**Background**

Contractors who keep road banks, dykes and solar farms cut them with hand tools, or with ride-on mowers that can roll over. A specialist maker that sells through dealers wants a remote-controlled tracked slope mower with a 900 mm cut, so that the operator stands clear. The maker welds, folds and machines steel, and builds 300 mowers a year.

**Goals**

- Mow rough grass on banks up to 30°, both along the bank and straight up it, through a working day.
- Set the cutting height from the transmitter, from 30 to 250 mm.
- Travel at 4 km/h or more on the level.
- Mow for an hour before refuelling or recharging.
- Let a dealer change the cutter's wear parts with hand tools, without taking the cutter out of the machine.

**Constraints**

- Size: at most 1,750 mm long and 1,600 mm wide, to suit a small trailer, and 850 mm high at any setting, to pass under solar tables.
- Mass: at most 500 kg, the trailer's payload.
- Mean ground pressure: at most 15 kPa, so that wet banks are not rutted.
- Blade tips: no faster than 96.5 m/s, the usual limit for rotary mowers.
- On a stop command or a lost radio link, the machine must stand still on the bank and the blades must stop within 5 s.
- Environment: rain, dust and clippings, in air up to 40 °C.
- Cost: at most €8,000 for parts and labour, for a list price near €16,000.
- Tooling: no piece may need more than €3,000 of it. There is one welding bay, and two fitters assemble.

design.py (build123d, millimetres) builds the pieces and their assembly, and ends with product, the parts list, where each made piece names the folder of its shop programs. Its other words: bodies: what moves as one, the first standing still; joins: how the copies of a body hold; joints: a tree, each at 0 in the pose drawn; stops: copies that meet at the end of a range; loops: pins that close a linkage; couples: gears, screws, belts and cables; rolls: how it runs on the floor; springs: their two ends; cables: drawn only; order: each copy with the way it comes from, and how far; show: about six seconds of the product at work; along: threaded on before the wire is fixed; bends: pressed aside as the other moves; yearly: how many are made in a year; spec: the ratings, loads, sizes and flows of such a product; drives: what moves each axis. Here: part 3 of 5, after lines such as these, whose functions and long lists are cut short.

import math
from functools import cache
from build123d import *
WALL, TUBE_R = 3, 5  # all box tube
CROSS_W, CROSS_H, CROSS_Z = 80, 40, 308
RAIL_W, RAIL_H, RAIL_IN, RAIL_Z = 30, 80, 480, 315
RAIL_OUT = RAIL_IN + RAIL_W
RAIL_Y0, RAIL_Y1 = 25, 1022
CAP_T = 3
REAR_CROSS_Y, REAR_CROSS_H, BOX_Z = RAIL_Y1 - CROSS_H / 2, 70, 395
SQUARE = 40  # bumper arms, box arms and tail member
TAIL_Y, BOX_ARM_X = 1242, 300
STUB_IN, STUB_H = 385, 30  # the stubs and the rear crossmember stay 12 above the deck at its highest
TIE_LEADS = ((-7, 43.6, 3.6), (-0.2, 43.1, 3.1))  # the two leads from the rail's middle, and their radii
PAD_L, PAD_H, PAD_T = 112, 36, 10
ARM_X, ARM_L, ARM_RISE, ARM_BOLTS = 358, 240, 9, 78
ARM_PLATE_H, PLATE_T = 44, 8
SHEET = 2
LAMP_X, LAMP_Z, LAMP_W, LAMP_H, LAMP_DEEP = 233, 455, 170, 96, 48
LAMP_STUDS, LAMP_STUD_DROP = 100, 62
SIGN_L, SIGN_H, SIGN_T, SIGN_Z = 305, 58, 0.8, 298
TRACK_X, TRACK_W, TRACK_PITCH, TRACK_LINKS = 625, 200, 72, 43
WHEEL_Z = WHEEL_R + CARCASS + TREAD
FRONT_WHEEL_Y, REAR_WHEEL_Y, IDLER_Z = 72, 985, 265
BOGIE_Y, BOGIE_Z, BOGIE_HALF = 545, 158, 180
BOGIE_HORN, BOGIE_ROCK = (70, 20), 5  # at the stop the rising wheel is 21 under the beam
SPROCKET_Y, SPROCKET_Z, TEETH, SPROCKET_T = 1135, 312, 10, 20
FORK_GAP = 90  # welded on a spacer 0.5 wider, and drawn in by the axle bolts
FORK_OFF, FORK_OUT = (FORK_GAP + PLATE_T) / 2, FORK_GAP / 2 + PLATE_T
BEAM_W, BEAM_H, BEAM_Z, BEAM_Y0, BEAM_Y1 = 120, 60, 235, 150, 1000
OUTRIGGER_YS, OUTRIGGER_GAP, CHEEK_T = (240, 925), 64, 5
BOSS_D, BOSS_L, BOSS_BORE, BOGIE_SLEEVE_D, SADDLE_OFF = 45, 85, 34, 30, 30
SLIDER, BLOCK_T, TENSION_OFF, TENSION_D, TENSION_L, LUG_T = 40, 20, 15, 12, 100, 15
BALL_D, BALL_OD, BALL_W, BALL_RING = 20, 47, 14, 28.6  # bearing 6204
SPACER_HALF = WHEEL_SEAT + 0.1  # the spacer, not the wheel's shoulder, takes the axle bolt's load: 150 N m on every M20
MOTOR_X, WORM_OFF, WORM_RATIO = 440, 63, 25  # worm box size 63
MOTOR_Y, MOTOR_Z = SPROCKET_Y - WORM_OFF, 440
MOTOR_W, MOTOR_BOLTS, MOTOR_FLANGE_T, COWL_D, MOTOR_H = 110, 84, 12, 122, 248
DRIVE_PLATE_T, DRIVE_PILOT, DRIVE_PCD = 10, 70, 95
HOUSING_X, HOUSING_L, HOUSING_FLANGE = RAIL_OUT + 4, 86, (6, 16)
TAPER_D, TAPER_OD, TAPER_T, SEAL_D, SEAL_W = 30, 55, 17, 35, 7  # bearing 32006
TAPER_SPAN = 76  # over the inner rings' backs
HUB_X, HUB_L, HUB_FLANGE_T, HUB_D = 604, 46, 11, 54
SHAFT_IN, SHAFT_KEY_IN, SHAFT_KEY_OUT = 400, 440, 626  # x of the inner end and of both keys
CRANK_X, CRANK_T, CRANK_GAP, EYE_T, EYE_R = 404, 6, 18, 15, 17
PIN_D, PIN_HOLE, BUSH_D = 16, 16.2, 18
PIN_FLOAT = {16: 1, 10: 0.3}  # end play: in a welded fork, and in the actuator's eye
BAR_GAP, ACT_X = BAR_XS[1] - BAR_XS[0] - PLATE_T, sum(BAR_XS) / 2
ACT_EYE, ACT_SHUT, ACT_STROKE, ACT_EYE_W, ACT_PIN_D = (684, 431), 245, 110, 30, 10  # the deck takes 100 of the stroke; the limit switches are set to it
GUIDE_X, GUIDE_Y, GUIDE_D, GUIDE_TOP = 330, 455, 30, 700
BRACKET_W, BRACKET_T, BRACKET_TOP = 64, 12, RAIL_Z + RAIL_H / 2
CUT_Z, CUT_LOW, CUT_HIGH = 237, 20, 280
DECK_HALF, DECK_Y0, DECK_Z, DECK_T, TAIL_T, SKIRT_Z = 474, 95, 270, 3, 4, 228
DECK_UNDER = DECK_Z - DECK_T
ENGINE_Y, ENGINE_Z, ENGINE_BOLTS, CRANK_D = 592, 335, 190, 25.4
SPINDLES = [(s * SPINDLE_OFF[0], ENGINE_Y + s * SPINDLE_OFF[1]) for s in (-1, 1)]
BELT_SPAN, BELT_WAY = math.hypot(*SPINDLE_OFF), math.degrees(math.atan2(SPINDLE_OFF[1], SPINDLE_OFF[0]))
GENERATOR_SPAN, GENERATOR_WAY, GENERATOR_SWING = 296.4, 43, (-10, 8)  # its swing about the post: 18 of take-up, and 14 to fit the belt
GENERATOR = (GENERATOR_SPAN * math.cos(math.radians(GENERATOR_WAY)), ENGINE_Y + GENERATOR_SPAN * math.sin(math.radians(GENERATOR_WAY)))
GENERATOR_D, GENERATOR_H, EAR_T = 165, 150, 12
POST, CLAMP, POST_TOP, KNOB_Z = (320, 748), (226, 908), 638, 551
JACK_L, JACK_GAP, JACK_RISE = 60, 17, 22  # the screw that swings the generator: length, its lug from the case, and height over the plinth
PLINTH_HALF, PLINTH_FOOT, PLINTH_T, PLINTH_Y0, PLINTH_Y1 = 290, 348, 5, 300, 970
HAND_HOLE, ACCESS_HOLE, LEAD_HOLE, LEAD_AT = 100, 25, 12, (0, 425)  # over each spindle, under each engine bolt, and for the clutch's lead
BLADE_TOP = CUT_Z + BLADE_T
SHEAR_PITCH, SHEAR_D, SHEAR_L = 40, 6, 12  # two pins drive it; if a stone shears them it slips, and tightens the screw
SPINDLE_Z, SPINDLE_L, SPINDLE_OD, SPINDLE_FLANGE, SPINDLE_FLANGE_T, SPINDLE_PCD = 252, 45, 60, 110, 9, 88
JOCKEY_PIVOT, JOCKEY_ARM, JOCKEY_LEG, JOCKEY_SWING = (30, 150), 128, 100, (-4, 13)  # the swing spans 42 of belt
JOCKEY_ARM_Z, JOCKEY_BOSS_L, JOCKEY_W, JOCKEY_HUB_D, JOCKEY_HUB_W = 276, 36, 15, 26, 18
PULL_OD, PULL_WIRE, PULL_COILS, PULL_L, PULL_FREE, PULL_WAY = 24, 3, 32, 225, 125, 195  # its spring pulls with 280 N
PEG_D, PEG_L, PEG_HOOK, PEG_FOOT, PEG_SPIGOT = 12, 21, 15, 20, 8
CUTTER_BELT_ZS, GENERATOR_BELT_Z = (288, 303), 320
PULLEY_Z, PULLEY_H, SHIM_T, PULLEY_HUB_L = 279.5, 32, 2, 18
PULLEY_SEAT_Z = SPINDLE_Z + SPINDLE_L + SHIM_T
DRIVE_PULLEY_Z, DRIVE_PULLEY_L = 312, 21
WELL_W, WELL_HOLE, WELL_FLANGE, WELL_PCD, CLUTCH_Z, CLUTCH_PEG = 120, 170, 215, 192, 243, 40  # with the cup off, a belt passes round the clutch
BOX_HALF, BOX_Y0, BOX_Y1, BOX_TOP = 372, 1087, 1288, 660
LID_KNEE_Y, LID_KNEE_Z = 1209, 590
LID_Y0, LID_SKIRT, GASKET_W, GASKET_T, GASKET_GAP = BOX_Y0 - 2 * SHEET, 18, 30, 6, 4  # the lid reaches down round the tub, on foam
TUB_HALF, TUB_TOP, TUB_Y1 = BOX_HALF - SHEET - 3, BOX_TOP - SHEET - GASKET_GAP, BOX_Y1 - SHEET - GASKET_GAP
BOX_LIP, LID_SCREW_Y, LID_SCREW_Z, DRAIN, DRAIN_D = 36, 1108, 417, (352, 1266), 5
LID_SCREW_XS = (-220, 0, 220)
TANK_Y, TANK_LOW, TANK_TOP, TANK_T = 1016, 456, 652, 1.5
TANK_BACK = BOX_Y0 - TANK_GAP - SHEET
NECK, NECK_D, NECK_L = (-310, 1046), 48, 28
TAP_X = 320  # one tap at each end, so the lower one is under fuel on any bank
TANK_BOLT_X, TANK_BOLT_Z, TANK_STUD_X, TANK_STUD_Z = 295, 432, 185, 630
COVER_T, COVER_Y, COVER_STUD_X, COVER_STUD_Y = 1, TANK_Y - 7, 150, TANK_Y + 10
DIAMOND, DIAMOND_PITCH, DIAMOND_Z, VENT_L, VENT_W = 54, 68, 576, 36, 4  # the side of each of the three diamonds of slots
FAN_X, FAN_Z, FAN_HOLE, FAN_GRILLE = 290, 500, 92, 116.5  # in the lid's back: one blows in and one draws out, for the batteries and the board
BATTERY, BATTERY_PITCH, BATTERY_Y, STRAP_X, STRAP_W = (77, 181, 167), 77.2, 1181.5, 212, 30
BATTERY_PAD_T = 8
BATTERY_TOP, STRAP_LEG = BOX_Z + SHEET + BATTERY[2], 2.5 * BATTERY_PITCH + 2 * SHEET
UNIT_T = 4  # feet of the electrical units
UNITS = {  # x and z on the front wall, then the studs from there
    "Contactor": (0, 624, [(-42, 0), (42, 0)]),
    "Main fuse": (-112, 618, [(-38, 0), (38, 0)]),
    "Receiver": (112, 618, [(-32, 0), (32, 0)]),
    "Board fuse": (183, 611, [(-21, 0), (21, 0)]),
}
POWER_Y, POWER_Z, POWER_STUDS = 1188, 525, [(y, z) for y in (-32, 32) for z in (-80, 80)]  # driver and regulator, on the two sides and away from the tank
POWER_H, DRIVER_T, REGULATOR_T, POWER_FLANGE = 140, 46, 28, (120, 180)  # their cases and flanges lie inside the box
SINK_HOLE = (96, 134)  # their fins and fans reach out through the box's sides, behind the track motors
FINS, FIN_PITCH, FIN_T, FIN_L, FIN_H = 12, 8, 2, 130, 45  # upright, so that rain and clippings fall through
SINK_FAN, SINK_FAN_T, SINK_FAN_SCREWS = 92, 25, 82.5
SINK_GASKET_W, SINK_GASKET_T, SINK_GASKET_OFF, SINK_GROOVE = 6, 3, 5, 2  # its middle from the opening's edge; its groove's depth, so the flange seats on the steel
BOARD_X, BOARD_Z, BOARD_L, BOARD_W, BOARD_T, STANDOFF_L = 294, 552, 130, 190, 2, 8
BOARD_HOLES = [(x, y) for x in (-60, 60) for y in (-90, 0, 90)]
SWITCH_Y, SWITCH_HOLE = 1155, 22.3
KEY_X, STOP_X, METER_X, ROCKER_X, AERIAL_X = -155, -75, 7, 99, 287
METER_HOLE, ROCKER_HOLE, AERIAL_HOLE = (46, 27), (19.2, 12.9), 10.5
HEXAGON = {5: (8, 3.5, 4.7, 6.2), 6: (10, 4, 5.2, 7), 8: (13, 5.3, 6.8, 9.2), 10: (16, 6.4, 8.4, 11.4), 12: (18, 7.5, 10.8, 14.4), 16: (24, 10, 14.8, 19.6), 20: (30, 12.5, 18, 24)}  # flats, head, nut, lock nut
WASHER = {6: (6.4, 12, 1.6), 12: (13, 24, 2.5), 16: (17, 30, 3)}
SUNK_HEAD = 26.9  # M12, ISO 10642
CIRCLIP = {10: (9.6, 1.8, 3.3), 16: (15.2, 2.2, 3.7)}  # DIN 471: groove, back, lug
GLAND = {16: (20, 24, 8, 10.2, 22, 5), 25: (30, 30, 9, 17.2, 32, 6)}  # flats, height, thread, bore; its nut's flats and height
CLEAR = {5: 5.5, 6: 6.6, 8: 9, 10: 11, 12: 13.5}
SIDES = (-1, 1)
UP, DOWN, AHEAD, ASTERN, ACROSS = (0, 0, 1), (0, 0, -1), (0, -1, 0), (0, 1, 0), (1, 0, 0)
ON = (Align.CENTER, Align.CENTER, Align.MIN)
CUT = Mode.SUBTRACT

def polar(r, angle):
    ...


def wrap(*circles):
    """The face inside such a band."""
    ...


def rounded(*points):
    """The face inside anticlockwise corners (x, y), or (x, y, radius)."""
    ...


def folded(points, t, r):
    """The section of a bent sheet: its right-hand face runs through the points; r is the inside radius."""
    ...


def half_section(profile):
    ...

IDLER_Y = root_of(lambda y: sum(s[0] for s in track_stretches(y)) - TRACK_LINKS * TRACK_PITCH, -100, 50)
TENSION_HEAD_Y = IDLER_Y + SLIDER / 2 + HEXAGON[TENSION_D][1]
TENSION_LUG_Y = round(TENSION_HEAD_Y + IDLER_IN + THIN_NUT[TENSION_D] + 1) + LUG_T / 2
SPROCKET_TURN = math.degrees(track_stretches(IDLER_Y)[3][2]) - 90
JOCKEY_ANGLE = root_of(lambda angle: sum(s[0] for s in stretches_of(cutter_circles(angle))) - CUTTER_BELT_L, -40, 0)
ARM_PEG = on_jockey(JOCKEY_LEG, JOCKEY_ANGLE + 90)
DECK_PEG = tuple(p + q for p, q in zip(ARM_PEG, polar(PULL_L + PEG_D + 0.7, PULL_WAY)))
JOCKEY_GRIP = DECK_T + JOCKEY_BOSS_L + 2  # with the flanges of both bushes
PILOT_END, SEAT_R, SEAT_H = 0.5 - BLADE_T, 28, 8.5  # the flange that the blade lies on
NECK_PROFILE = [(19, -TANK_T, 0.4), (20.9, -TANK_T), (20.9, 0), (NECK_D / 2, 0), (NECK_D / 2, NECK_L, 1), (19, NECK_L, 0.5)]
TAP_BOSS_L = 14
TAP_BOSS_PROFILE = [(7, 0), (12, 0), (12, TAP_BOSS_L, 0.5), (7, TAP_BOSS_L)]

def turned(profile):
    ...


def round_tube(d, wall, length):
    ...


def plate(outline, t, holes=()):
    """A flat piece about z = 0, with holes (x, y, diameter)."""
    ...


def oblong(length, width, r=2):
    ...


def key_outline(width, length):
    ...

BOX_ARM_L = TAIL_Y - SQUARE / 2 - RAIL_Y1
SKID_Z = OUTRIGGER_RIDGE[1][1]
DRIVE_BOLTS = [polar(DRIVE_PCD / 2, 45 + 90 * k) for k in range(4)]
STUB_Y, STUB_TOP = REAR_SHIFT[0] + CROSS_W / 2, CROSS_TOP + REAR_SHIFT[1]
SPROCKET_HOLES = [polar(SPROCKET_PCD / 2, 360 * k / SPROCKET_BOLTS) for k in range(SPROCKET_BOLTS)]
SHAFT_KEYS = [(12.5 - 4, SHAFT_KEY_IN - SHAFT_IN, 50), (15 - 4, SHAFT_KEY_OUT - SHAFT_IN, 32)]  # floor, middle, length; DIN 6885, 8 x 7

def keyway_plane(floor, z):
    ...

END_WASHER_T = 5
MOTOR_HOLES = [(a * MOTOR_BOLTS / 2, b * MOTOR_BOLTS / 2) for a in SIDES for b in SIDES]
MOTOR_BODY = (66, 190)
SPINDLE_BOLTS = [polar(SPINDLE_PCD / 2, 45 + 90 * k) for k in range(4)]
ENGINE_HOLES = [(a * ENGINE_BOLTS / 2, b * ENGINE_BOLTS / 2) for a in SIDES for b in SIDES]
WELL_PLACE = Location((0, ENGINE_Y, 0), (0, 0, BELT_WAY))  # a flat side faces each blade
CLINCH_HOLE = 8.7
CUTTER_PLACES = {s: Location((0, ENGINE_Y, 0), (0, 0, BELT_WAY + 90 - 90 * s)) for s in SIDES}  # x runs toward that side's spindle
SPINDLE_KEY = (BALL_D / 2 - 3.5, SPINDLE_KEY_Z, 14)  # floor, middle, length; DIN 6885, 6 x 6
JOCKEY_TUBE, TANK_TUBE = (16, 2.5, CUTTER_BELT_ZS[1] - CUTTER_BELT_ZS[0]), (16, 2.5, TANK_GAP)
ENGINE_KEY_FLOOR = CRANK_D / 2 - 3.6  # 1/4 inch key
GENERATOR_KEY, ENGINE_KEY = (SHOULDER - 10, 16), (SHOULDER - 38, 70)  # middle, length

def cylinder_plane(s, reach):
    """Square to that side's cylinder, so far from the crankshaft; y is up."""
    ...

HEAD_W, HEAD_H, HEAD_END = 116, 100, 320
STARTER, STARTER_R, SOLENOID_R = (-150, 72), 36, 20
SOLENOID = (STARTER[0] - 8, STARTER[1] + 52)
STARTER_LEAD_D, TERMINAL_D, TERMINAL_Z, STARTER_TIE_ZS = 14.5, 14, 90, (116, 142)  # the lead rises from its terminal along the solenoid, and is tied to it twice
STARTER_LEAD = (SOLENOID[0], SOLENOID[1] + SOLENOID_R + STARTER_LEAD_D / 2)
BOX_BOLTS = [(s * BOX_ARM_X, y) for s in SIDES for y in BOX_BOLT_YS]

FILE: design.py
def lid_knees(inset, *radius):
    """The two knees of the lid's back, so far inside its outer face."""
    slope = math.atan2(BOX_TOP - LID_KNEE_Z, BOX_Y1 - LID_KNEE_Y)
    return [(BOX_Y1 - inset, LID_KNEE_Z - inset * math.tan(math.pi / 4 - slope / 2), *radius), (LID_KNEE_Y - inset * math.tan(slope / 2), BOX_TOP - inset, *radius)]


LID_LOW = BOX_Z + 5


def sink_opening(out=0):
    """The opening for a heat sink, or a line so far outside it."""
    return oblong(SINK_HOLE[0] + 2 * out, SINK_HOLE[1] + 2 * out, 3 + out)


def make_box_side():
    with BuildPart() as side:
        extrude(rounded((BOX_Y0, BOX_Z, 4), (TUB_Y1, BOX_Z, 4), *lid_knees(SHEET + GASKET_GAP, 3), (BOX_Y0, TUB_TOP, 4)), amount=SHEET / 2, both=True)
        extrude(Pos(POWER_Y, POWER_Z) * sink_opening(), amount=SHEET, both=True, mode=CUT)
        with Locations((POWER_Y, POWER_Z)), Locations(*POWER_STUDS):
            Hole(5 / 2)
    return side.part


def make_lid_cheek():
    return plate(rounded((BOX_Y1 - LID_SKIRT, LID_LOW, 2), (BOX_Y1, LID_LOW), *lid_knees(0, 4), (LID_Y0, BOX_TOP, 4), (LID_Y0, BOX_TOP - LID_SKIRT), *lid_knees(LID_SKIRT, 4)[::-1]), SHEET)


def make_lid_gasket():
    half, front, low = BOX_HALF - SHEET, BOX_Y0 + 5, LID_LOW + 1
    with BuildPart() as gasket:  # four lengths of strip, drawn as thick as they are sold; the tub squeezes them by a third
        extrude(Plane.YZ * folded([(BOX_Y1 - SHEET, low), *lid_knees(SHEET), (front, BOX_TOP - SHEET)], GASKET_T, 1), amount=half, both=True)
        with Locations((0, front + GASKET_W, low + GASKET_W)):
            Box(2 * (half - GASKET_W), BOX_Y1 - BOX_Y0, BOX_TOP - BOX_Z, align=(Align.CENTER, Align.MIN, Align.MIN), mode=CUT)
        with Locations(*[(x, LID_SCREW_Y, BOX_TOP) for x in LID_SCREW_XS]):
            Cylinder(CLEAR[6] / 2, 20, mode=CUT)
        with Locations(*[(x, BOX_Y1, LID_SCREW_Z) for x in LID_SCREW_XS]):
            Cylinder(CLEAR[6] / 2, 20, rotation=(90, 0, 0), mode=CUT)
    return gasket.part


def make_box_lid():
    with BuildPart() as lid:
        extrude(Plane.YZ * folded([(BOX_Y1, LID_LOW), *lid_knees(0), (LID_Y0, BOX_TOP), (LID_Y0, BOX_TOP - LID_SKIRT)], SHEET, SHEET), amount=BOX_HALF - SHEET, both=True)
        with BuildSketch(Plane.XY.offset(BOX_TOP)):
            for d, places in ((CLEAR[6], [(x, LID_SCREW_Y) for x in LID_SCREW_XS]), (SWITCH_HOLE, [(KEY_X, SWITCH_Y), (STOP_X, SWITCH_Y)]), (AERIAL_HOLE, [(s * AERIAL_X, SWITCH_Y) for s in SIDES])):
                with Locations(*places):
                    Circle(d / 2)
            for x, size in ((METER_X, METER_HOLE), (ROCKER_X, ROCKER_HOLE)):
                with Locations((x, SWITCH_Y)):
                    Rectangle(*size)
        extrude(amount=-SHEET, mode=CUT)
        with Locations(*[(x, BOX_Y1, LID_SCREW_Z) for x in LID_SCREW_XS]):
            Cylinder(CLEAR[6] / 2, 10, rotation=(90, 0, 0), mode=CUT)
        with Locations(*[(s * FAN_X, BOX_Y1, FAN_Z) for s in SIDES]):
            Box(FAN_HOLE, 10, FAN_HOLE, mode=CUT)
    return lid.part


def make_filter(deep):
    """A snap-in louvre with a filter mat, and so much housing behind the sheet."""
    with BuildPart() as louvre:
        extrude(oblong(FAN_GRILLE, FAN_GRILLE, 4), amount=6)
        extrude(oblong(FAN_HOLE - 0.6, FAN_HOLE - 0.6, 3), amount=-deep)
        with Locations((0, 0, -SHEET - 2.1)):
            Box(FAN_HOLE + 1.2, 12, 2, align=ON)  # catches
        with Locations((0, 0, 1.5)), GridLocations(0, 11, 1, 8):
            Box(FAN_HOLE - 4, 6, 5, align=ON, mode=CUT)
    return louvre.part


def make_tank_shell():
    with BuildPart() as shell:
        extrude(Plane.YZ * folded([(TANK_BACK, TANK_TOP), (TANK_Y, TANK_TOP), (TANK_Y, TANK_LOW), (TANK_BACK, TANK_LOW)], TANK_T, 2), amount=BOX_HALF, both=True)
        with Locations((*NECK, TANK_TOP)):
            Cylinder(21, 10, mode=CUT)
        with Locations(*[(s * TAP_X, NECK[1], TANK_LOW) for s in SIDES]):
            Cylinder(7.5, 10, mode=CUT)
    return shell.part


def make_tank_cover():
    top, low, lip = TANK_TOP + COVER_T, TANK_LOW - COVER_T, COVER_STUD_Y + 7
    with BuildPart() as cover:  # it shields the tank from the engine's heat, with air between
        extrude(Plane.YZ * folded([(TANK_BACK - 1, top), (COVER_Y, top), (COVER_Y, low), (lip, low)], COVER_T, 2), amount=BOX_HALF, both=True)
        with BuildSketch(Plane.XZ.offset(-COVER_Y)):
            with Locations((0, DIAMOND_Z)), GridLocations(DIAMOND_PITCH, 0, 3, 1), PolarLocations(DIAMOND / 2, 4, 45):
                SlotOverall(VENT_L, VENT_W, rotation=90)
        extrude(amount=-COVER_T, mode=CUT)
        for x, y, z, width in ((*NECK, TANK_TOP, NECK_D + 10), *[(s * COVER_STUD_X, COVER_STUD_Y, low, 8) for s in SIDES]):  # open slots: it slides on from the front
            extrude(Pos(0, 0, z) * wrap((x, y, width / 2), (x, y + 2 * NECK_D, width / 2)), amount=COVER_T, mode=CUT)
    return cover.part


def make_tank_spacer():
    return round_tube(*TANK_TUBE)


def make_tank_end():
    return plate(rounded((TANK_Y + TANK_T, TANK_LOW + TANK_T, 2), (TANK_BACK, TANK_LOW + TANK_T), (TANK_BACK, TANK_TOP - TANK_T), (TANK_Y + TANK_T, TANK_TOP - TANK_T, 2)), TANK_T)


def make_tank_back():
    low, foot = TANK_LOW - 3, TANK_BOLT_Z - 16
    feet = [p for x in (-TANK_BOLT_X, TANK_BOLT_X) for p in ((x - 16, low, 3), (x - 16, foot, 5), (x + 16, foot, 5), (x + 16, low, 3))]
    return plate(rounded((-BOX_HALF, low), *feet, (BOX_HALF, low), (BOX_HALF, TANK_TOP + 3), (-BOX_HALF, TANK_TOP + 3)), SHEET, [(s * TANK_BOLT_X, TANK_BOLT_Z, CLEAR[8]) for s in SIDES])


def make_filler_neck():
    return turned(NECK_PROFILE)


def make_tap_boss():
    return turned(TAP_BOSS_PROFILE)


def make_filler_cap():
    with BuildPart() as cap:  # about the neck's rim
        revolve(half_section([(0, 0), (NECK_D / 2, 0), (NECK_D / 2, -12), (30, -12), (30, -4), (38, -4), (38, 7, 4), (20, 10), (0, 10)]), Axis.Z)
        with Locations((0, 0, -4)), PolarLocations(41, 12):
            Cylinder(5, 14, align=ON, mode=CUT)
    return cap.part


BARB_DROP, BARB_L = 18, 30
HOSE_Z = TANK_LOW - TAP_BOSS_L - BARB_DROP


def make_fuel_tap():
    with BuildPart() as tap:  # about its seat, hanging along z; its pick-up stands in the tank
        revolve(half_section([(3, -32), (5.5, -32), (5.5, -12), (7, -12), (7, 0), (10, 0), (10, 28, 1), (0, 28), (0, 22), (3, 22)]), Axis.Z)
        with Locations((0, BARB_L - 12, BARB_DROP)):
            Cylinder(4, 24, rotation=(90, 0, 0))
        with Locations((13, 0, BARB_DROP)):
            Box(8, 5, 20)
        with Locations((0, 0, -21)):
            Cylinder(3, 12, rotation=(90, 0, 0), mode=CUT)
    return tap.part


TEE_FOOT, TEE_ARM = 2, 20
TEE_OFF = (20, NECK[1] - COVER_STUD_Y, HOSE_Z - TANK_LOW + COVER_T)  # its middle, from its eye


def make_hose_tee():
    x, y, z = TEE_OFF
    with BuildPart() as tee:
        extrude(wrap((0, 0, 7), (x, y, 5)), amount=-TEE_FOOT)
        Hole(4)
        with Locations(TEE_OFF):
            Cylinder(4, -z, align=ON)
            Cylinder(4, 2 * TEE_ARM, rotation=(0, 90, 0))
            Cylinder(4, TEE_ARM, rotation=(90, 0, 0), align=ON)
    return tee.part


def make_battery():
    with BuildPart() as battery:
        extrude(oblong(*BATTERY[:2], 3), amount=BATTERY[2])
        with Locations((0, -BATTERY[1] / 2 + 45, BATTERY[2])), GridLocations(48, 0, 2, 1):
            Cylinder(6, 6, align=ON)
    return battery.part


def make_battery_strap():
    half = [(STRAP_X + 12, SHEET), (STRAP_LEG, SHEET), (STRAP_LEG, BATTERY[2] + SHEET)]
    with BuildPart() as strap:
        extrude(Plane.XZ * folded(half + [(-x, z) for x, z in half[::-1]], SHEET, SHEET), amount=STRAP_W / 2, both=True)
        with GridLocations(2 * STRAP_X, 0, 2, 1):
            Hole(CLEAR[6] / 2)
    return strap.part


def make_battery_pad():
    return plate(oblong(5 * BATTERY_PITCH, 11), BATTERY_PAD_T)


def wall_unit(name, foot, body):
    """A bought unit on its foot, which the wall's studs pass."""
    with BuildPart() as unit:
        extrude(oblong(*foot, 4), amount=UNIT_T)
        extrude(oblong(*body[:2], 4), amount=body[2])
        with Locations(*UNITS[name][2]):
            Hole(CLEAR[5] / 2)
    return unit.part


def gasket_ring(width):
    return sink_opening(SINK_GASKET_OFF + width / 2) - sink_opening(SINK_GASKET_OFF - width / 2)


def power_unit(length, t):
    """A unit that is mounted through a side of the box: its case and terminals lie inside, along z, and its fins outside."""
    middle, half = 45 - length / 2, POWER_FLANGE[0] / 2
    front = min(middle - length / 2, -half)
    with BuildPart() as unit:
        extrude(Pos((front + half) / 2, 0) * oblong(half - front, POWER_FLANGE[1], 12), amount=UNIT_T)
        extrude(Pos(middle, 0) * oblong(length, POWER_H, 4), amount=t)
        extrude(gasket_ring(SINK_GASKET_W + 1), amount=SINK_GROOVE, mode=CUT)
        with Locations((0, 0, -FIN_H)), GridLocations(FIN_PITCH, 0, FINS, 1):
            Box(FIN_T, FIN_L, FIN_H, align=ON)
        with Locations(*POWER_STUDS):
            Hole(CLEAR[5] / 2)
    return unit.part


def make_track_driver():
    return power_unit(130, DRIVER_T)


def make_regulator():
    return power_unit(90, REGULATOR_T)


def make_sink_gasket():
    with BuildPart() as gasket:  # closed-cell foam, drawn as thick as it is sold; the box's side squeezes it by a third
        extrude(gasket_ring(SINK_GASKET_W), amount=SINK_GASKET_T)
    return gasket.part


def make_sink_fan():
    bore = SINK_FAN / 2 - 2
    with BuildPart() as fan:  # it blows onto the fins, and the air leaves at their upper and lower ends; its rotor is drawn at rest with its frame
        extrude(oblong(SINK_FAN, SINK_FAN, 5), amount=SINK_FAN_T)
        Hole(bore)
        Cylinder(20, SINK_FAN_T - 2, align=ON)  # motor
        with PolarLocations(bore - 11, 4, 45):
            Box(28, 3, 3, align=ON)  # struts
        with Locations((0, 0, SINK_FAN_T / 2)), PolarLocations(bore - 14.5, 7):
            Box(25, 18, 1.5, rotation=(40, 0, 0))  # blades
        with BuildSketch(Plane.XY.offset(SINK_FAN_T)):  # finger guard
            for r in range(42, 0, -6):
                Circle(r)
                Circle(r - 1.6, mode=CUT)
            for angle in (-45, 45):
                Rectangle(SINK_FAN_SCREWS * math.sqrt(2), 3, rotation=angle)
        extrude(amount=1.6)
        with Locations((0, 0, SINK_FAN_T)), GridLocations(SINK_FAN_SCREWS, SINK_FAN_SCREWS, 2, 2):
            Cylinder(3.5, 4, align=ON)  # its screws
    return fan.part


def make_contactor():
    return wall_unit("Contactor", (100, 44), (62, 44, 38))


def make_main_fuse():
    return wall_unit("Main fuse", (92, 28), (56, 28, 26))


def make_board_fuse():
    return wall_unit("Board fuse", (54, 20), (26, 20, 22))


def make_receiver():
    return wall_unit("Receiver", (80, 30), (44, 30, 18))


def make_control_board():
    with BuildPart() as board:
        Box(BOARD_L, BOARD_W, BOARD_T, align=ON)
        with Locations(*BOARD_HOLES):
            Hole(1.6)
    return board.part


def make_switch_body():
    with BuildPart() as body:  # 22 mm panel switch, with its contact block
        revolve(half_section([(0, -47), (7, -47), (7, -14), (11, -14), (11, 0), (14.75, 0), (14.75, 11, 1.2), (0, 11)]), Axis.Z)
        with Locations((0, 0, -47)):
            Box(15, 15, 30, align=ON)
    return body.part


def make_stop_button():
    with BuildPart() as head:
        revolve(half_section([(0, 11), (9, 11), (9, 17), (20, 17), (20, 35), (0, 35)]), Axis.Z)
        fillet(head.edges().sort_by(Axis.Z)[-1], 6)
    return head.part


def make_switch_key():
    with BuildPart() as key:
        with Locations((0, 0, 11)):
            Cylinder(9.5, 2, align=ON)
        extrude(Plane.XZ * rounded((-4, 13), (4, 13), (4, 17), (12, 17, 4), (12, 33, 6), (-12, 33, 6), (-12, 17, 4), (-4, 17)), amount=1, both=True)
    return key.part


def make_voltmeter():
    with BuildPart() as meter:
        Box(METER_HOLE[0] + 4, METER_HOLE[1] + 4, 3, align=ON)
        with Locations((0, 0, -20)):
            Box(METER_HOLE[0] - 0.2, METER_HOLE[1] - 0.2, 20, align=ON)
        with Locations((0, 0, -SHEET - 2.1)):
            Box(METER_HOLE[0] + 0.8, 8, 2, align=ON)  # catches
    return meter.part


def make_rocker_switch():
    with BuildPart() as switch:
        Box(21, 15, 2, align=ON)
        with Locations((0, 0, -11)):
            Box(19, 12.7, 11, align=ON)
        with Locations((0, 0, -17.1)):
            Box(7.8, 4.8, 6.1, align=ON)
        with Locations((0, 0, -SHEET - 2.1)):
            Box(ROCKER_HOLE[0] + 0.8, 6, 2, align=ON)  # catches
        extrude(Plane.XZ * wrap((-8.3, 2), (8.3, 2), (8.3, 5), (-8.3, 3)), amount=5, both=True)
    return switch.part


def make_aerial():
    with BuildPart() as aerial:
        revolve(half_section([(0, -12), (5, -12), (5, 0), (15, 0), (15, 22), (0, 22)]), Axis.Z)
        fillet(aerial.edges().sort_by(Axis.Z)[-1], 13)
    return aerial.part


# ================================================================ standard parts
def hexagon(flats):
    return wrap(*[polar(flats / math.sqrt(3), 60 * k) for k in range(6)])


@cache
def make_bolt(d, length):
    flats, head = HEXAGON[d][:2]
    with BuildPart() as bolt:
        extrude(hexagon(flats), amount=head)
        revolve(half_section([(0, 0), (flats * 0.6, 0), (flats * 0.6, head - flats * 0.1), (flats / 2, head), (0, head)]), Axis.Z, mode=Mode.INTERSECT)
        revolve(half_section([(0, -length), (d / 2, -length, 0.6), (d / 2, 0), (0, 0)]), Axis.Z)
    return bolt.part


@cache
def make_nut(d, flats, height, lock=0):
    with BuildPart() as nut:
        extrude(hexagon(flats), amount=height)
        if lock:
            with Locations((0, 0, height)):
                Cone(0.47 * flats, 0.4 * flats, lock - height, align=ON)
        Hole(d / 2)
    return nut.part


def make_lock_nut(d):
    return make_nut(d, HEXAGON[d][0], *HEXAGON[d][2:])


def make_washer(bore, outside, t):
    with BuildPart() as washer:
        Cylinder(outside / 2, t, align=ON)
        Hole(bore / 2)
    return washer.part


def make_stud(d, z0, z1):
    return turned([(0, z0), (d / 2, z0), (d / 2, z1, 0.6), (0, z1)])


def make_sunk_screw(d, length):
    with BuildPart() as screw:
        revolve(half_section([(0, -length), (d / 2, -length, 1.2), (d / 2, (d - SUNK_HEAD) / 2), (SUNK_HEAD / 2, 0), (0, 0)]), Axis.Z)
        extrude(hexagon(8), amount=-5.3, mode=CUT)
    return screw.part


def make_weld_stud(length):
    return turned([(0, 0), (3.75, 0), (3.75, 1), (3, 1), (3, length, 0.6), (0, length)])


def make_clinch_nut():
    return turned([(3, -0.9), (CLINCH_HOLE / 2, -0.9), (CLINCH_HOLE / 2, 0), (5.5, 0), (5.5, 4), (3, 4)])


def make_pan_screw():
    return turned([(0, -6), (1.5, -6, 0.3), (1.5, 0), (2.8, 0), (2.8, 2.4, 1.2), (0, 2.4)])


def make_bush(bore, outside, length, flange, t):
    r = bore / 2 + 0.03
    return turned([(r, t - length), (outside / 2, t - length, 0.5), (outside / 2, 0), (flange / 2, 0), (flange / 2, t), (r, t)])


def make_circlip(d):
    groove, back, lug = CIRCLIP[d]
    with BuildPart() as clip:
        Cylinder(groove / 2 + back, 1, align=ON)
        with Locations((0, -groove / 2 - lug / 2 + 0.3)):
            Box(9, lug + 0.6, 1, align=ON)
            Box(2.6, 3 * lug, 1, align=ON, mode=CUT)
        Hole(groove / 2)
    return clip.part


def make_key(width, height, length):
    with BuildPart() as key:
        extrude(key_outline(width, length), amount=height)
    return key.part


def make_gland(d):
    flats, height, length, bore = GLAND[d][:4]
    with BuildPart() as gland:
        extrude(hexagon(flats), amount=0.6 * height)
        revolve(half_section([(0, -length), (d / 2, -length, 0.7), (d / 2, 0), (flats / 2 - 0.5, 0), (flats / 2 - 0.5, height, 2.5), (0, height)]), Axis.Z)
        Hole(bore / 2)
    return gland.part


def make_grommet(hole, panel, bore=0):
    """It sits on the sheet at z = 0. Without a bore it is closed by a skin."""
    r, inside = hole / 2, (bore or hole - 6) / 2
    top = [(inside, 2)] if bore else [(0, 2), (0, 0), (inside, 0)]
    return turned([(inside, -panel - 2), (r + 1.5, -panel - 2, 1), (r + 1.5, -panel), (r, -panel), (r, 0), (r + 3, 0), (r + 3, 2, 1), *top])


def make_cable_tie():
    x, z = RAIL_W / 2 - TUBE_R, RAIL_H / 2 - TUBE_R
    with BuildPart() as tie:  # round a side rail and the leads on it
        for out, mode in ((1.3, Mode.ADD), (0, CUT)):
            extrude(wrap((x, -z, TUBE_R + out), (x, z, TUBE_R + out), *[(u, v, r + out) for u, v, r in TIE_LEADS[::-1]], (-x, z, TUBE_R + out), (-x, -z, TUBE_R + out)), amount=2.4, both=True, mode=mode)
        with Locations((0, -RAIL_H / 2 - 2.8)):
            Box(8, 5.6, 7.9)
    return tie.part


def make_starter_tie():
    with BuildPart() as tie:  # round the starter, its solenoid and its lead
        for out, mode in ((1.3, Mode.ADD), (0, CUT)):
            extrude(wrap((*STARTER, STARTER_R + out), (*SOLENOID, SOLENOID_R + out), (*STARTER_LEAD, STARTER_LEAD_D / 2 + out), (*SOLENOID, SOLENOID_R + out)), amount=2.4, both=True, mode=mode)
        with Locations((STARTER[0] - STARTER_R - 2.8, STARTER[1])):
            Box(5.6, 8, 7.9)
    return tie.part


def make_spring_pin(d, length):
    with BuildPart() as pin:
        Cylinder(d / 2, length)
        Hole(d / 2 - 1.2)
        Box(1, d, length, align=(Align.CENTER, Align.MIN, Align.CENTER), mode=CUT)
    return pin.part


# ================================================================ putting it together
PLACES, BODIES, JOINS, JOINTS, LOOPS, COUPLES, DRIVES, STOPS, SPRINGS, BENDS = {}, {"chassis": []}, [], [], [], [], [], [], [], []
HAND = {-1: "left", 1: "right"}
TRAVEL = 60


def at(origin, z_dir=UP, x_dir=None):
    return Location(Plane(origin, x_dir=x_dir or (ASTERN if z_dir[0] else ACROSS), z_dir=z_dir))


def side_on(x, y=0, z=0, angle=0):
    """The place of a plate whose x runs rearward, turned up by the angle."""
    return at((x, y, z), ACROSS, (0, *polar(1, angle)))


def along(place, z, x=0, y=0):
    return place * Pos(x, y, z)


def against(place, z, x=0, y=0):
    return place * Location((x, y, z), (180, 0, 0))


def axis_of(place, sign=1):
    return tuple(round(sign * c, 6) for c in Plane(place).z_dir)


def note(name, place, body):
    """Lists a copy under its body, and gives its name."""
    PLACES.setdefault(name, []).append(place)
    BODIES.setdefault(body, []).append(f"{name}-{len(PLACES[name])}")
    return BODIES[body][-1]


def hinge(name, on, origin, axis=ACROSS, **more):
    JOINTS.append({"name": name, "type": "hinge", "on": on, "moves": name, "at": origin, "axis": axis, **more})


class Bench:
    """What is put together in one place. A way is where a piece comes from: a direction, or a list of moves from its place outward."""

    def __init__(self, name, body="chassis"):
        self.name, self.body, self.steps = name, body, []

    def step(self, names, way, travel=TRAVEL):
        self.steps.append({"put": names, **({"in_place": way} if isinstance(way, str) else {"path": way} if isinstance(way, list) else {"from": way, "travel": travel})})

    def fit(self, name, place, way=None, to=(), join="weld", body=None, travel=TRAVEL):
        copy = note(name, place, body or self.body)
        self.step([copy], way or axis_of(place), travel)
        JOINS.extend([copy, other, join] for other in to)
        return copy

    def unit(self, parts, way, travel=TRAVEL):
        """The parts (name, place, body) of a bought unit, in one step."""
        names = [note(*part) for part in parts]
        self.step(names, way, travel)
        return names

    def take(self, bench, way, travel=TRAVEL):
        self.steps.append({"group": bench.name, "steps": bench.steps})
        self.step(["@" + bench.name], way, travel)

    def bolt(self, d, length, place, way=None, body=None):
        """A bolt in a tapped hole goes in with medium threadlocker; the others take lock nuts."""
        return self.fit(f"Bolt M{d}x{length}", place, way, body=body, travel=length + 5)

    def bearing(self, place, seat, inner_body, outer_body):
        inner, outer = self.unit([("Bearing inner ring", place, inner_body), ("Bearing outer ring", place, outer_body)], axis_of(place))
        JOINS.append([outer, seat, "press"])
        return inner


def weld_chassis(bench):
    front = bench.fit("Front crossmember", at((0, CROSS_W / 2, CROSS_Z)))
    rails = {s: bench.fit("Side rail", at((s * (RAIL_IN + RAIL_W / 2), (RAIL_Y0 + RAIL_Y1) / 2, RAIL_Z), UP, ASTERN), (s, 0, 0), [front]) for s in SIDES}
    rear = bench.fit("Rear crossmember", at((0, REAR_CROSS_Y, BOX_Z - REAR_CROSS_H / 2)), UP, rails.values())
    arms = [bench.fit("Box arm", at((s * BOX_ARM_X, RAIL_Y1 + BOX_ARM_L / 2, BOX_Z - SQUARE / 2), UP, ASTERN), UP, [rear]) for s in SIDES]
    tail = bench.fit("Tail member", at((0, TAIL_Y, BOX_Z - SQUARE / 2)), UP, arms)
    for x, y in BOX_BOLTS:
        bench.fit("Crush tube", at((x, y, BOX_Z - SQUARE)), UP, [tail if y == TAIL_Y else arms[x > 0]])
    bushes = []  # they go in once the frame is welded and coated
    panel = bench.fit("Lamp panel", at((0, 0, 0), AHEAD), AHEAD, [front])
    bench.fit("Panel rim", at((0, 0, 0), AHEAD), UP, [front, panel])
    for s, rail in rails.items():
        out = (s, 0, 0)
        for y, way in ((RAIL_Y0 - CAP_T / 2, AHEAD), (RAIL_Y1 + CAP_T / 2, ASTERN)):
            bench.fit("Rail cap", at((s * (RAIL_IN + RAIL_W / 2), y, RAIL_Z), way), way, [rail])
        gusset = bench.fit("Corner gusset", at((s * (RAIL_IN + RAIL_W / 2), REAR_CROSS_Y, BOX_Z - SQUARE / 2)), UP, [rail, rear])
        bench.fit("Drive plate", side_on(s * (RAIL_OUT + DRIVE_PLATE_T / 2), SPROCKET_Y, SPROCKET_Z), out, [rail, gusset, tail])
        stub = bench.fit("Crank stub", at((s * (STUB_IN + RAIL_IN) / 2, STUB_Y, STUB_TOP - STUB_H / 2)), UP, [rail])
        bench.fit("Actuator lug", side_on(s * ACT_X, *ACT_EYE), UP, [stub])
        for pivot, tube in zip(PIVOTS, (front, stub)):
            lug = bench.fit("Pivot lug", side_on(s * CRANK_X, *pivot), UP, [tube])
            bushes.append(("Pivot bush", at((s * (CRANK_X + EYE_T / 2), *pivot), out), [(s * 20, 0, 0), (0, 0, TRAVEL)], [lug]))
        bracket = bench.fit("Spring bracket", at((s * GUIDE_X, GUIDE_Y, BRACKET_TOP - BRACKET_T / 2), UP, out), UP, [rail])
        bushes.append(("Guide bush", at((s * GUIDE_X, GUIDE_Y, BRACKET_TOP)), UP, [bracket]))
        bench.fit("Bumper pad", at((s * ARM_X, -PAD_T / 2, CROSS_Z), AHEAD), AHEAD, [front])
        for x in SIDES:
            bench.fit("Weld stud", at((s * LAMP_X + x * LAMP_STUDS / 2, 0, LAMP_Z - LAMP_STUD_DROP), ASTERN), None, [panel], travel=100)
        boss = weld_track_frame(bench, s, rail)
        bushes += [("Bogie bush", at((s * TRACK_X + k * BOSS_L / 2, BOGIE_Y, BOGIE_Z), (k, 0, 0)), None, [boss]) for k in SIDES]
    for bush in bushes:
        bench.fit(*bush, "press")
    RAILS.update(rails)
    bench.fit("Warning plate", at((0, -SHEET - SIGN_T / 2, SIGN_Z), AHEAD), AHEAD, [panel], "glue")


def weld_track_frame(bench, s, rail):
    out, x = (s, 0, 0), s * TRACK_X
    cheeks = []
    for y in OUTRIGGER_YS:
        pair = [bench.fit("Outrigger cheek", at((0, y + k * (OUTRIGGER_GAP + CHEEK_T) / 2, 0), (0, -s, 0), out), out, [rail]) for k in SIDES]
        bench.fit("Outrigger cap", at((0, y, 0), (0, -s, 0), out), UP, pair)
        cheeks += pair
    bench.fit("Track skid", side_on(x, OUTRIGGER_YS[0], SKID_Z), UP, cheeks[:2])
    beam = bench.fit("Track beam", at((x, (BEAM_Y0 + BEAM_Y1) / 2, BEAM_Z), UP, ASTERN), DOWN, cheeks, travel=120)
    BEAMS[s] = beam
    for k in SIDES:
        fork = bench.fit("Front wheel plate", side_on(x + k * FORK_OFF), AHEAD, [beam], travel=150)
        bench.fit("Tension lug", at((x + k * (FORK_OUT + TENSION_OFF), TENSION_LUG_Y, IDLER_Z), (0, -k, 0), (k, 0, 0)), AHEAD, [fork])
        bench.fit("Rear wheel plate", side_on(x + k * FORK_OFF, REAR_WHEEL_Y, WHEEL_Z), DOWN, [beam])
    saddles = [bench.fit("Bogie saddle", side_on(x + k * SADDLE_OFF, BOGIE_Y, BOGIE_Z), DOWN, [beam]) for k in SIDES]
    return bench.fit("Bogie boss", at((x - s * BOSS_L / 2, BOGIE_Y, BOGIE_Z), out), out, saddles, travel=100)


def fit_axle(bench, hub, reach, length, body):
    bench.fit(f"Axle bolt M20x{length}", against(hub, -reach), body=body, travel=length + 5)
    bench.fit("Lock nut M20", along(hub, reach), body=body)


def fit_wheel(bench, s, name, y, z, carrier, way):
    hub, cartridge = at((s * TRACK_X, y, z), (s, 0, 0)), Bench(name, carrier)
    wheel = cartridge.fit("Road wheel", hub, body=name)
    cartridge.fit("Wheel spacer", along(hub, -SPACER_HALF))
    for end in (along, against):
        cartridge.bearing(along(end(hub, 0), SPACER_HALF), wheel, carrier, name)
        cartridge.fit("Axle collar", along(end(hub, 0), SPACER_HALF + BALL_W))
    bench.take(cartridge, way, 160)
    hinge(name, carrier, (s * TRACK_X, y, z))
    WHEELS[s].append((name, wheel))
    return hub


def fit_running_gear(bench, s):
    x, bogie = s * TRACK_X, f"{HAND[s]} bogie"
    hub = fit_wheel(bench, s, f"{HAND[s]} idler", IDLER_Y, IDLER_Z, "chassis", AHEAD)
    for k in SIDES:  # each screw's head pushes its slider
        screw = at((x + k * (FORK_OUT + TENSION_OFF), 0, IDLER_Z), AHEAD, UP)
        bench.fit("Thin nut M12", along(screw, LUG_T / 2 - TENSION_LUG_Y), UP)
        bench.bolt(TENSION_D, TENSION_L, along(screw, -TENSION_HEAD_Y))
        bench.fit("Tension slider", side_on(x + k * (FORK_OUT + BLOCK_T / 2), IDLER_Y, IDLER_Z), AHEAD)
    fit_axle(bench, hub, FORK_OUT + BLOCK_T, 170, "chassis")
    for name, y in (("front wheel", FRONT_WHEEL_Y), ("rear wheel", REAR_WHEEL_Y)):
        fit_axle(bench, fit_wheel(bench, s, f"{HAND[s]} {name}", y, WHEEL_Z, "chassis", DOWN), FORK_OUT, 140, "chassis")
    bench.fit("Bogie sleeve", at((x - s * FORK_GAP / 2, BOGIE_Y, BOGIE_Z), (s, 0, 0)), body=bogie, travel=100)
    plates = [bench.fit("Bogie plate", side_on(x + k * FORK_OFF, BOGIE_Y, BOGIE_Z), DOWN, body=bogie) for k in SIDES]
    fit_axle(bench, at((x, BOGIE_Y, BOGIE_Z), (s, 0, 0)), FORK_OUT, 140, bogie)
    hinge(bogie, "chassis", (x, BOGIE_Y, BOGIE_Z), range=[-BOGIE_ROCK, BOGIE_ROCK], holds_by="load")  # the ground rocks it
    for k, name in zip(SIDES, ("leading", "trailing")):
        STOPS.append({"joint": bogie, "at": k * BOGIE_ROCK, "between": [plates[0], BEAMS[s]]})
        fit_axle(bench, fit_wheel(bench, s, f"{HAND[s]} {name} wheel", BOGIE_Y + k * BOGIE_HALF, WHEEL_Z, bogie, DOWN), FORK_OUT, 140, bogie)

def fit_track_drive(bench, s):
    out, track, rotor = (s, 0, 0), f"{HAND[s]} track", f"{HAND[s]} motor"
    still, turning = (at((0, SPROCKET_Y, SPROCKET_Z), out, (0, *polar(1, angle))) for angle in (0, SPROCKET_TURN))  # z is the distance from the middle
    worm_axis, motor = at((s * MOTOR_X, MOTOR_Y, SPROCKET_Z)), at((s * MOTOR_X, MOTOR_Y, MOTOR_Z))
    case, worm, wheel, *rings = bench.unit([
        ("Gearbox case", at((s * MOTOR_X, SPROCKET_Y, SPROCKET_Z)), "chassis"), ("Worm", worm_axis, rotor), ("Worm wheel", along(turning, MOTOR_X), track),
        *[("Worm bearing", along(worm_axis, z), "chassis") for z in (-62, 72)], *[("Worm wheel bearing", along(still, MOTOR_X + z), "chassis") for z in (-46, 30)]], UP, 220)
    cartridge = Bench(f"{HAND[s]} drive shaft", track)
    housing = cartridge.fit("Bearing housing", along(still, HOUSING_X), body="chassis")
    for place in (against(still, HOUSING_X + TAPER_T), along(still, HOUSING_X + TAPER_SPAN - TAPER_T)):
        outer, inner = cartridge.unit([("Taper outer ring", place, "chassis"), ("Taper inner ring", place, track)], axis_of(place))
        JOINS.append([outer, housing, "press"])
    shaft = along(turning, SHAFT_IN)
    cartridge.fit("Drive shaft", shaft, travel=220)
    cartridge.fit("Ring nut", against(still, HOUSING_X), travel=130)
    cartridge.fit("Shaft seal", against(still, HOUSING_X + HOUSING_L), out, [housing], "press", "chassis", 70)
    for floor, z, length in SHAFT_KEYS:
        cartridge.fit(f"Key 8x7x{length}", shaft * Location(keyway_plane(floor, z)))
    bench.take(cartridge, out, 140)
    for p in DRIVE_BOLTS:
        bench.bolt(8, 35, along(still, HOUSING_X + HOUSING_FLANGE[1], *p))
    bench.fit("Sprocket hub", along(turning, HUB_X), body=track)
    sprocket = bench.fit("Sprocket", along(turning, HUB_X + HUB_FLANGE_T), body=track)
    for p in SPROCKET_HOLES:
        bench.bolt(10, 30, along(turning, HUB_X + HUB_FLANGE_T + SPROCKET_T, *p), body=track)
    bench.fit("End washer", along(turning, HUB_X + HUB_L + END_WASHER_T / 2), body=track)
    bench.bolt(12, 25, along(turning, HUB_X + HUB_L + END_WASHER_T), body=track)
    stator, magnets, *rest = bench.unit([
        ("Motor stator", motor, "chassis"), ("Motor rotor", motor, rotor), ("Motor housing", motor, "chassis"), ("Motor brake", along(motor, MOTOR_BODY[1]), "chassis"), ("Motor cowl", motor, "chassis"),
        *[("Motor bearing", along(motor, z), "chassis") for z in (58, MOTOR_BODY[1] - 18)]], UP)
    for x, y in MOTOR_HOLES:
        bench.bolt(8, 20, along(motor, MOTOR_FLANGE_T, x, y), [(0, 0, 22), (0, y, 0)])
    hinge(track, "chassis", (s * TRACK_X, SPROCKET_Y, SPROCKET_Z))
    hinge(rotor, "chassis", (s * MOTOR_X, MOTOR_Y, MOTOR_Z), UP)
    COUPLES.append({"follows": rotor, "drive": track, "ratio": WORM_RATIO, "between": [worm, wheel], "unit": True})
    DRIVES.append({"joint": track, "by": [stator, magnets], "rated": 90, "peak": 220, "speed": 700, "brake": True})
    return sprocket


def fit_track(bench, s, sprocket):
    """The track is endless. With the idler right back it has 70 of slack: it is hooked over the sprocket and under the road wheels, and levered over the idler."""
    track = bench.fit("Rubber track", side_on(s * TRACK_X), "wound")
    for name, wheel in WHEELS[s]:
        COUPLES.append({"follows": name, "drive": f"{HAND[s]} track", "between": [wheel, sprocket], "belt": track})
    BENDS.extend([track, wheel] for name, wheel in WHEELS[s][-2:])


def fit_spindle(bench, s, centre):
    name = f"{HAND[s]} blade"
    still, axis, cartridge = at((*centre, 0)), at((*centre, 0), UP, (*polar(1, BELT_WAY), 0)), Bench(name, name)  # z is the height
    housing = cartridge.fit("Spindle housing", along(still, SPINDLE_Z), body="deck")
    cartridge.bearing(against(axis, SPINDLE_Z + BALL_W), housing, name, "deck")
    cartridge.fit("Spindle spacer", along(axis, SPINDLE_Z + BALL_W))
    cartridge.bearing(along(axis, SPINDLE_Z + SPINDLE_L - BALL_W), housing, name, "deck")
    spindle = cartridge.fit("Spindle", along(axis, BLADE_TOP), DOWN, travel=100)
    for k in SIDES:
        cartridge.fit("Shear pin", along(axis, BLADE_TOP + SEAT_H - 0.5 - SHEAR_L / 2, k * SHEAR_PITCH / 2), DOWN, [spindle], "press")
    bench.take(cartridge, DOWN, 110)
    bench.fit("Spindle ring", along(still, DECK_Z + PLATE_T / 2), travel=70)
    for p in SPINDLE_BOLTS:
        bench.bolt(8, 20, against(still, DECK_UNDER - SPINDLE_FLANGE_T, *p))
    bench.fit("Shim ring", along(axis, SPINDLE_Z + SPINDLE_L), body=name)
    bench.fit("Key 6x6x14", along(axis, BLADE_TOP) * Location(keyway_plane(*SPINDLE_KEY[:2])), body=name)
    pulley = bench.fit("Blade pulley", along(axis, PULLEY_Z), body=name)
    bench.fit("Washer M16", along(axis, PULLEY_SEAT_Z + PULLEY_HUB_L), body=name)
    bench.fit("Spindle nut", along(axis, PULLEY_SEAT_Z + PULLEY_HUB_L + WASHER[16][2]), body=name)
    hinge(name, "deck", (*centre, CUT_Z), UP)
    return pulley


def fit_jockey(bench, s, belt_z):
    """The arm, pulley and spring on one cutter belt. A bar holds the arm back while the belt goes on."""
    arm, wheel, frame = f"{HAND[s]} jockey arm", f"{HAND[s]} jockey", CUTTER_PLACES[s]
    pivot, lever = frame * Location((*JOCKEY_PIVOT, 0), (0, 0, JOCKEY_ANGLE)), Bench(arm, arm)  # z is the height
    boss = lever.fit("Jockey boss", along(pivot, DECK_Z + 1))
    flat = lever.fit("Jockey arm", along(pivot, JOCKEY_ARM_Z), DOWN, [boss])
    arm_top = JOCKEY_ARM_Z + CRANK_T / 2
    lever.fit("Spring peg", along(pivot, arm_top, 0, JOCKEY_LEG), UP, [flat])
    for place in (against(pivot, DECK_Z + 1), along(pivot, DECK_Z + 1 + JOCKEY_BOSS_L)):
        lever.fit("Pivot bush", place, None, [boss], "press")
    hub_low = belt_z - JOCKEY_HUB_W / 2
    if hub_low > arm_top:
        lever.fit("Jockey spacer", along(pivot, arm_top, JOCKEY_ARM))
    _, pulley = lever.unit([("Jockey hub", along(pivot, hub_low, JOCKEY_ARM), arm), ("Jockey pulley", along(pivot, belt_z, JOCKEY_ARM), wheel)], UP)
    lever.bolt(10, round(hub_low + JOCKEY_HUB_W - arm_top + CRANK_T + 1), along(pivot, hub_low + JOCKEY_HUB_W, JOCKEY_ARM))
    bench.take(lever, UP)
    bench.fit("Circlip 16", along(pivot, DECK_UNDER + JOCKEY_GRIP + PIN_FLOAT[PIN_D] + 0.05))
    hooks = [along(frame, z + PEG_HOOK, *peg).position for peg, z in ((DECK_PEG, DECK_Z), (ARM_PEG, arm_top))]
    way = (hooks[1] - hooks[0]).normalized()
    start, end = (tuple((hooks[0] + hooks[1]) / 2 + way * (k * PULL_L / 2)) for k in SIDES)
    spring = bench.fit("Jockey spring", Location(Plane(start, z_dir=way)), UP)
    SPRINGS.append({"copy": spring, "from": ["deck", start], "to": [arm, end]})
    hinge(arm, "deck", tuple(along(pivot, JOCKEY_ARM_Z).position), UP, range=list(JOCKEY_SWING), holds_by="load")  # the belt holds it against the spring
    hinge(wheel, arm, tuple(along(pivot, belt_z, JOCKEY_ARM).position), UP)
    return pulley


def build_power_unit():
    """Engine and generator on their plinth."""
    bench, engine, generator = Bench("power unit", "deck"), at((0, ENGINE_Y, ENGINE_Z)), at((*GENERATOR, ENGINE_Z))
    plinth = bench.fit("Plinth", at((0, 0, 0)))
    push = Vector(GENERATOR[1] - POST[1], POST[0] - GENERATOR[0]).normalized()  # the way the generator swings
    jack = at(Vector(*GENERATOR, ENGINE_Z + JACK_RISE) - push * (GENERATOR_D / 2), tuple(-push), (push.Y, -push.X, 0))  # from the screw's tip
    bench.fit("Jack lug", along(jack, JACK_GAP + LUG_T / 2), UP, [plinth])
    bench.fit("Thin nut M10", along(jack, JACK_GAP + LUG_T))
    bench.bolt(10, JACK_L, along(jack, JACK_L))
    bench.fit("Lead grommet", at((*LEAD_AT, ENGINE_Z)), UP, [plinth], "snap")
    for p in SPINDLES:
        bench.fit("Spindle plug", at((*p, ENGINE_Z)), UP, [plinth], "snap")
    heads = {s: engine * Location(cylinder_plane(s, HEAD_END)) for s in SIDES}
    crankshaft, crankcase, *rest = bench.unit([
        ("Crankshaft", engine, "crankshaft"), *[(name, engine, "deck") for name in ENGINE_PARTS], *[("Valve cover", heads[s], "deck") for s in SIDES],
        ("Pump bracket", along(heads[-1], -42), "deck"), ("Fuel pump", along(heads[-1], -42), "deck"), ("Lifting eye", along(heads[1], -28), "deck")], UP, 120)
    for p in ENGINE_HOLES:
        bench.bolt(10, 25, against(engine, -PLINTH_T, *p))
    bench.unit([("Generator case", generator, "deck"), ("Generator rotor", generator, "generator")], UP)
    pulleys = []
    for shaft, body, (z, length) in ((engine, "crankshaft", ENGINE_KEY), (generator, "generator", GENERATOR_KEY)):
        bench.fit(f"Key 6.35x{length}", shaft * Location(keyway_plane(ENGINE_KEY_FLOOR, z)), [(8, 0, 0), (0, 0, -100)], body=body)
        pulleys.append(bench.fit("Drive pulley", along(shaft, DRIVE_PULLEY_Z - ENGINE_Z), DOWN, body=body, travel=100))
        hinge(body, "deck", tuple(shaft.position), UP)
    bench.fit("End washer", along(generator, DRIVE_PULLEY_Z - ENGINE_Z - END_WASHER_T / 2), DOWN, body="generator")
    bench.bolt(12, 25, against(generator, DRIVE_PULLEY_Z - ENGINE_Z - END_WASHER_T), body="generator")
    # Without current the clutch frees and brakes its pulley; it is listed as engaged
    clutch, coil = bench.unit([("Clutch pulley", along(engine, PULLEY_Z - ENGINE_Z), "crankshaft"), ("Clutch coil", along(WELL_PLACE, CLUTCH_Z), "deck")], DOWN, 100)
    bench.fit("Clutch washer", along(engine, CLUTCH_Z - ENGINE_Z - END_WASHER_T / 2), DOWN, body="crankshaft")
    bench.bolt(12, 35, against(engine, CLUTCH_Z - ENGINE_Z - END_WASHER_T), body="crankshaft")
    belt = bench.fit("Generator belt", at((0, ENGINE_Y, GENERATOR_BELT_Z), UP, (*polar(1, GENERATOR_WAY), 0)), "wound")  # endless, and looped over its pulleys
    COUPLES.append({"follows": "generator", "drive": "crankshaft", "between": pulleys[::-1], "belt": belt})
    DRIVES.append({"joint": "crankshaft", "by": [crankcase, crankshaft], "rated": 50, "peak": 52, "speed": 21600})
    clamp = at((*CLAMP, 0))
    bench.fit("Clamp rod", along(clamp, KNOB_Z + 28))
    bench.fit("Lock nut M10", against(clamp, ENGINE_Z - PLINTH_T))
    bench.fit("Clamp tube", along(clamp, ENGINE_Z + EAR_T), travel=250)
    bench.fit("Clamp knob", along(clamp, KNOB_Z))
    return bench, clutch
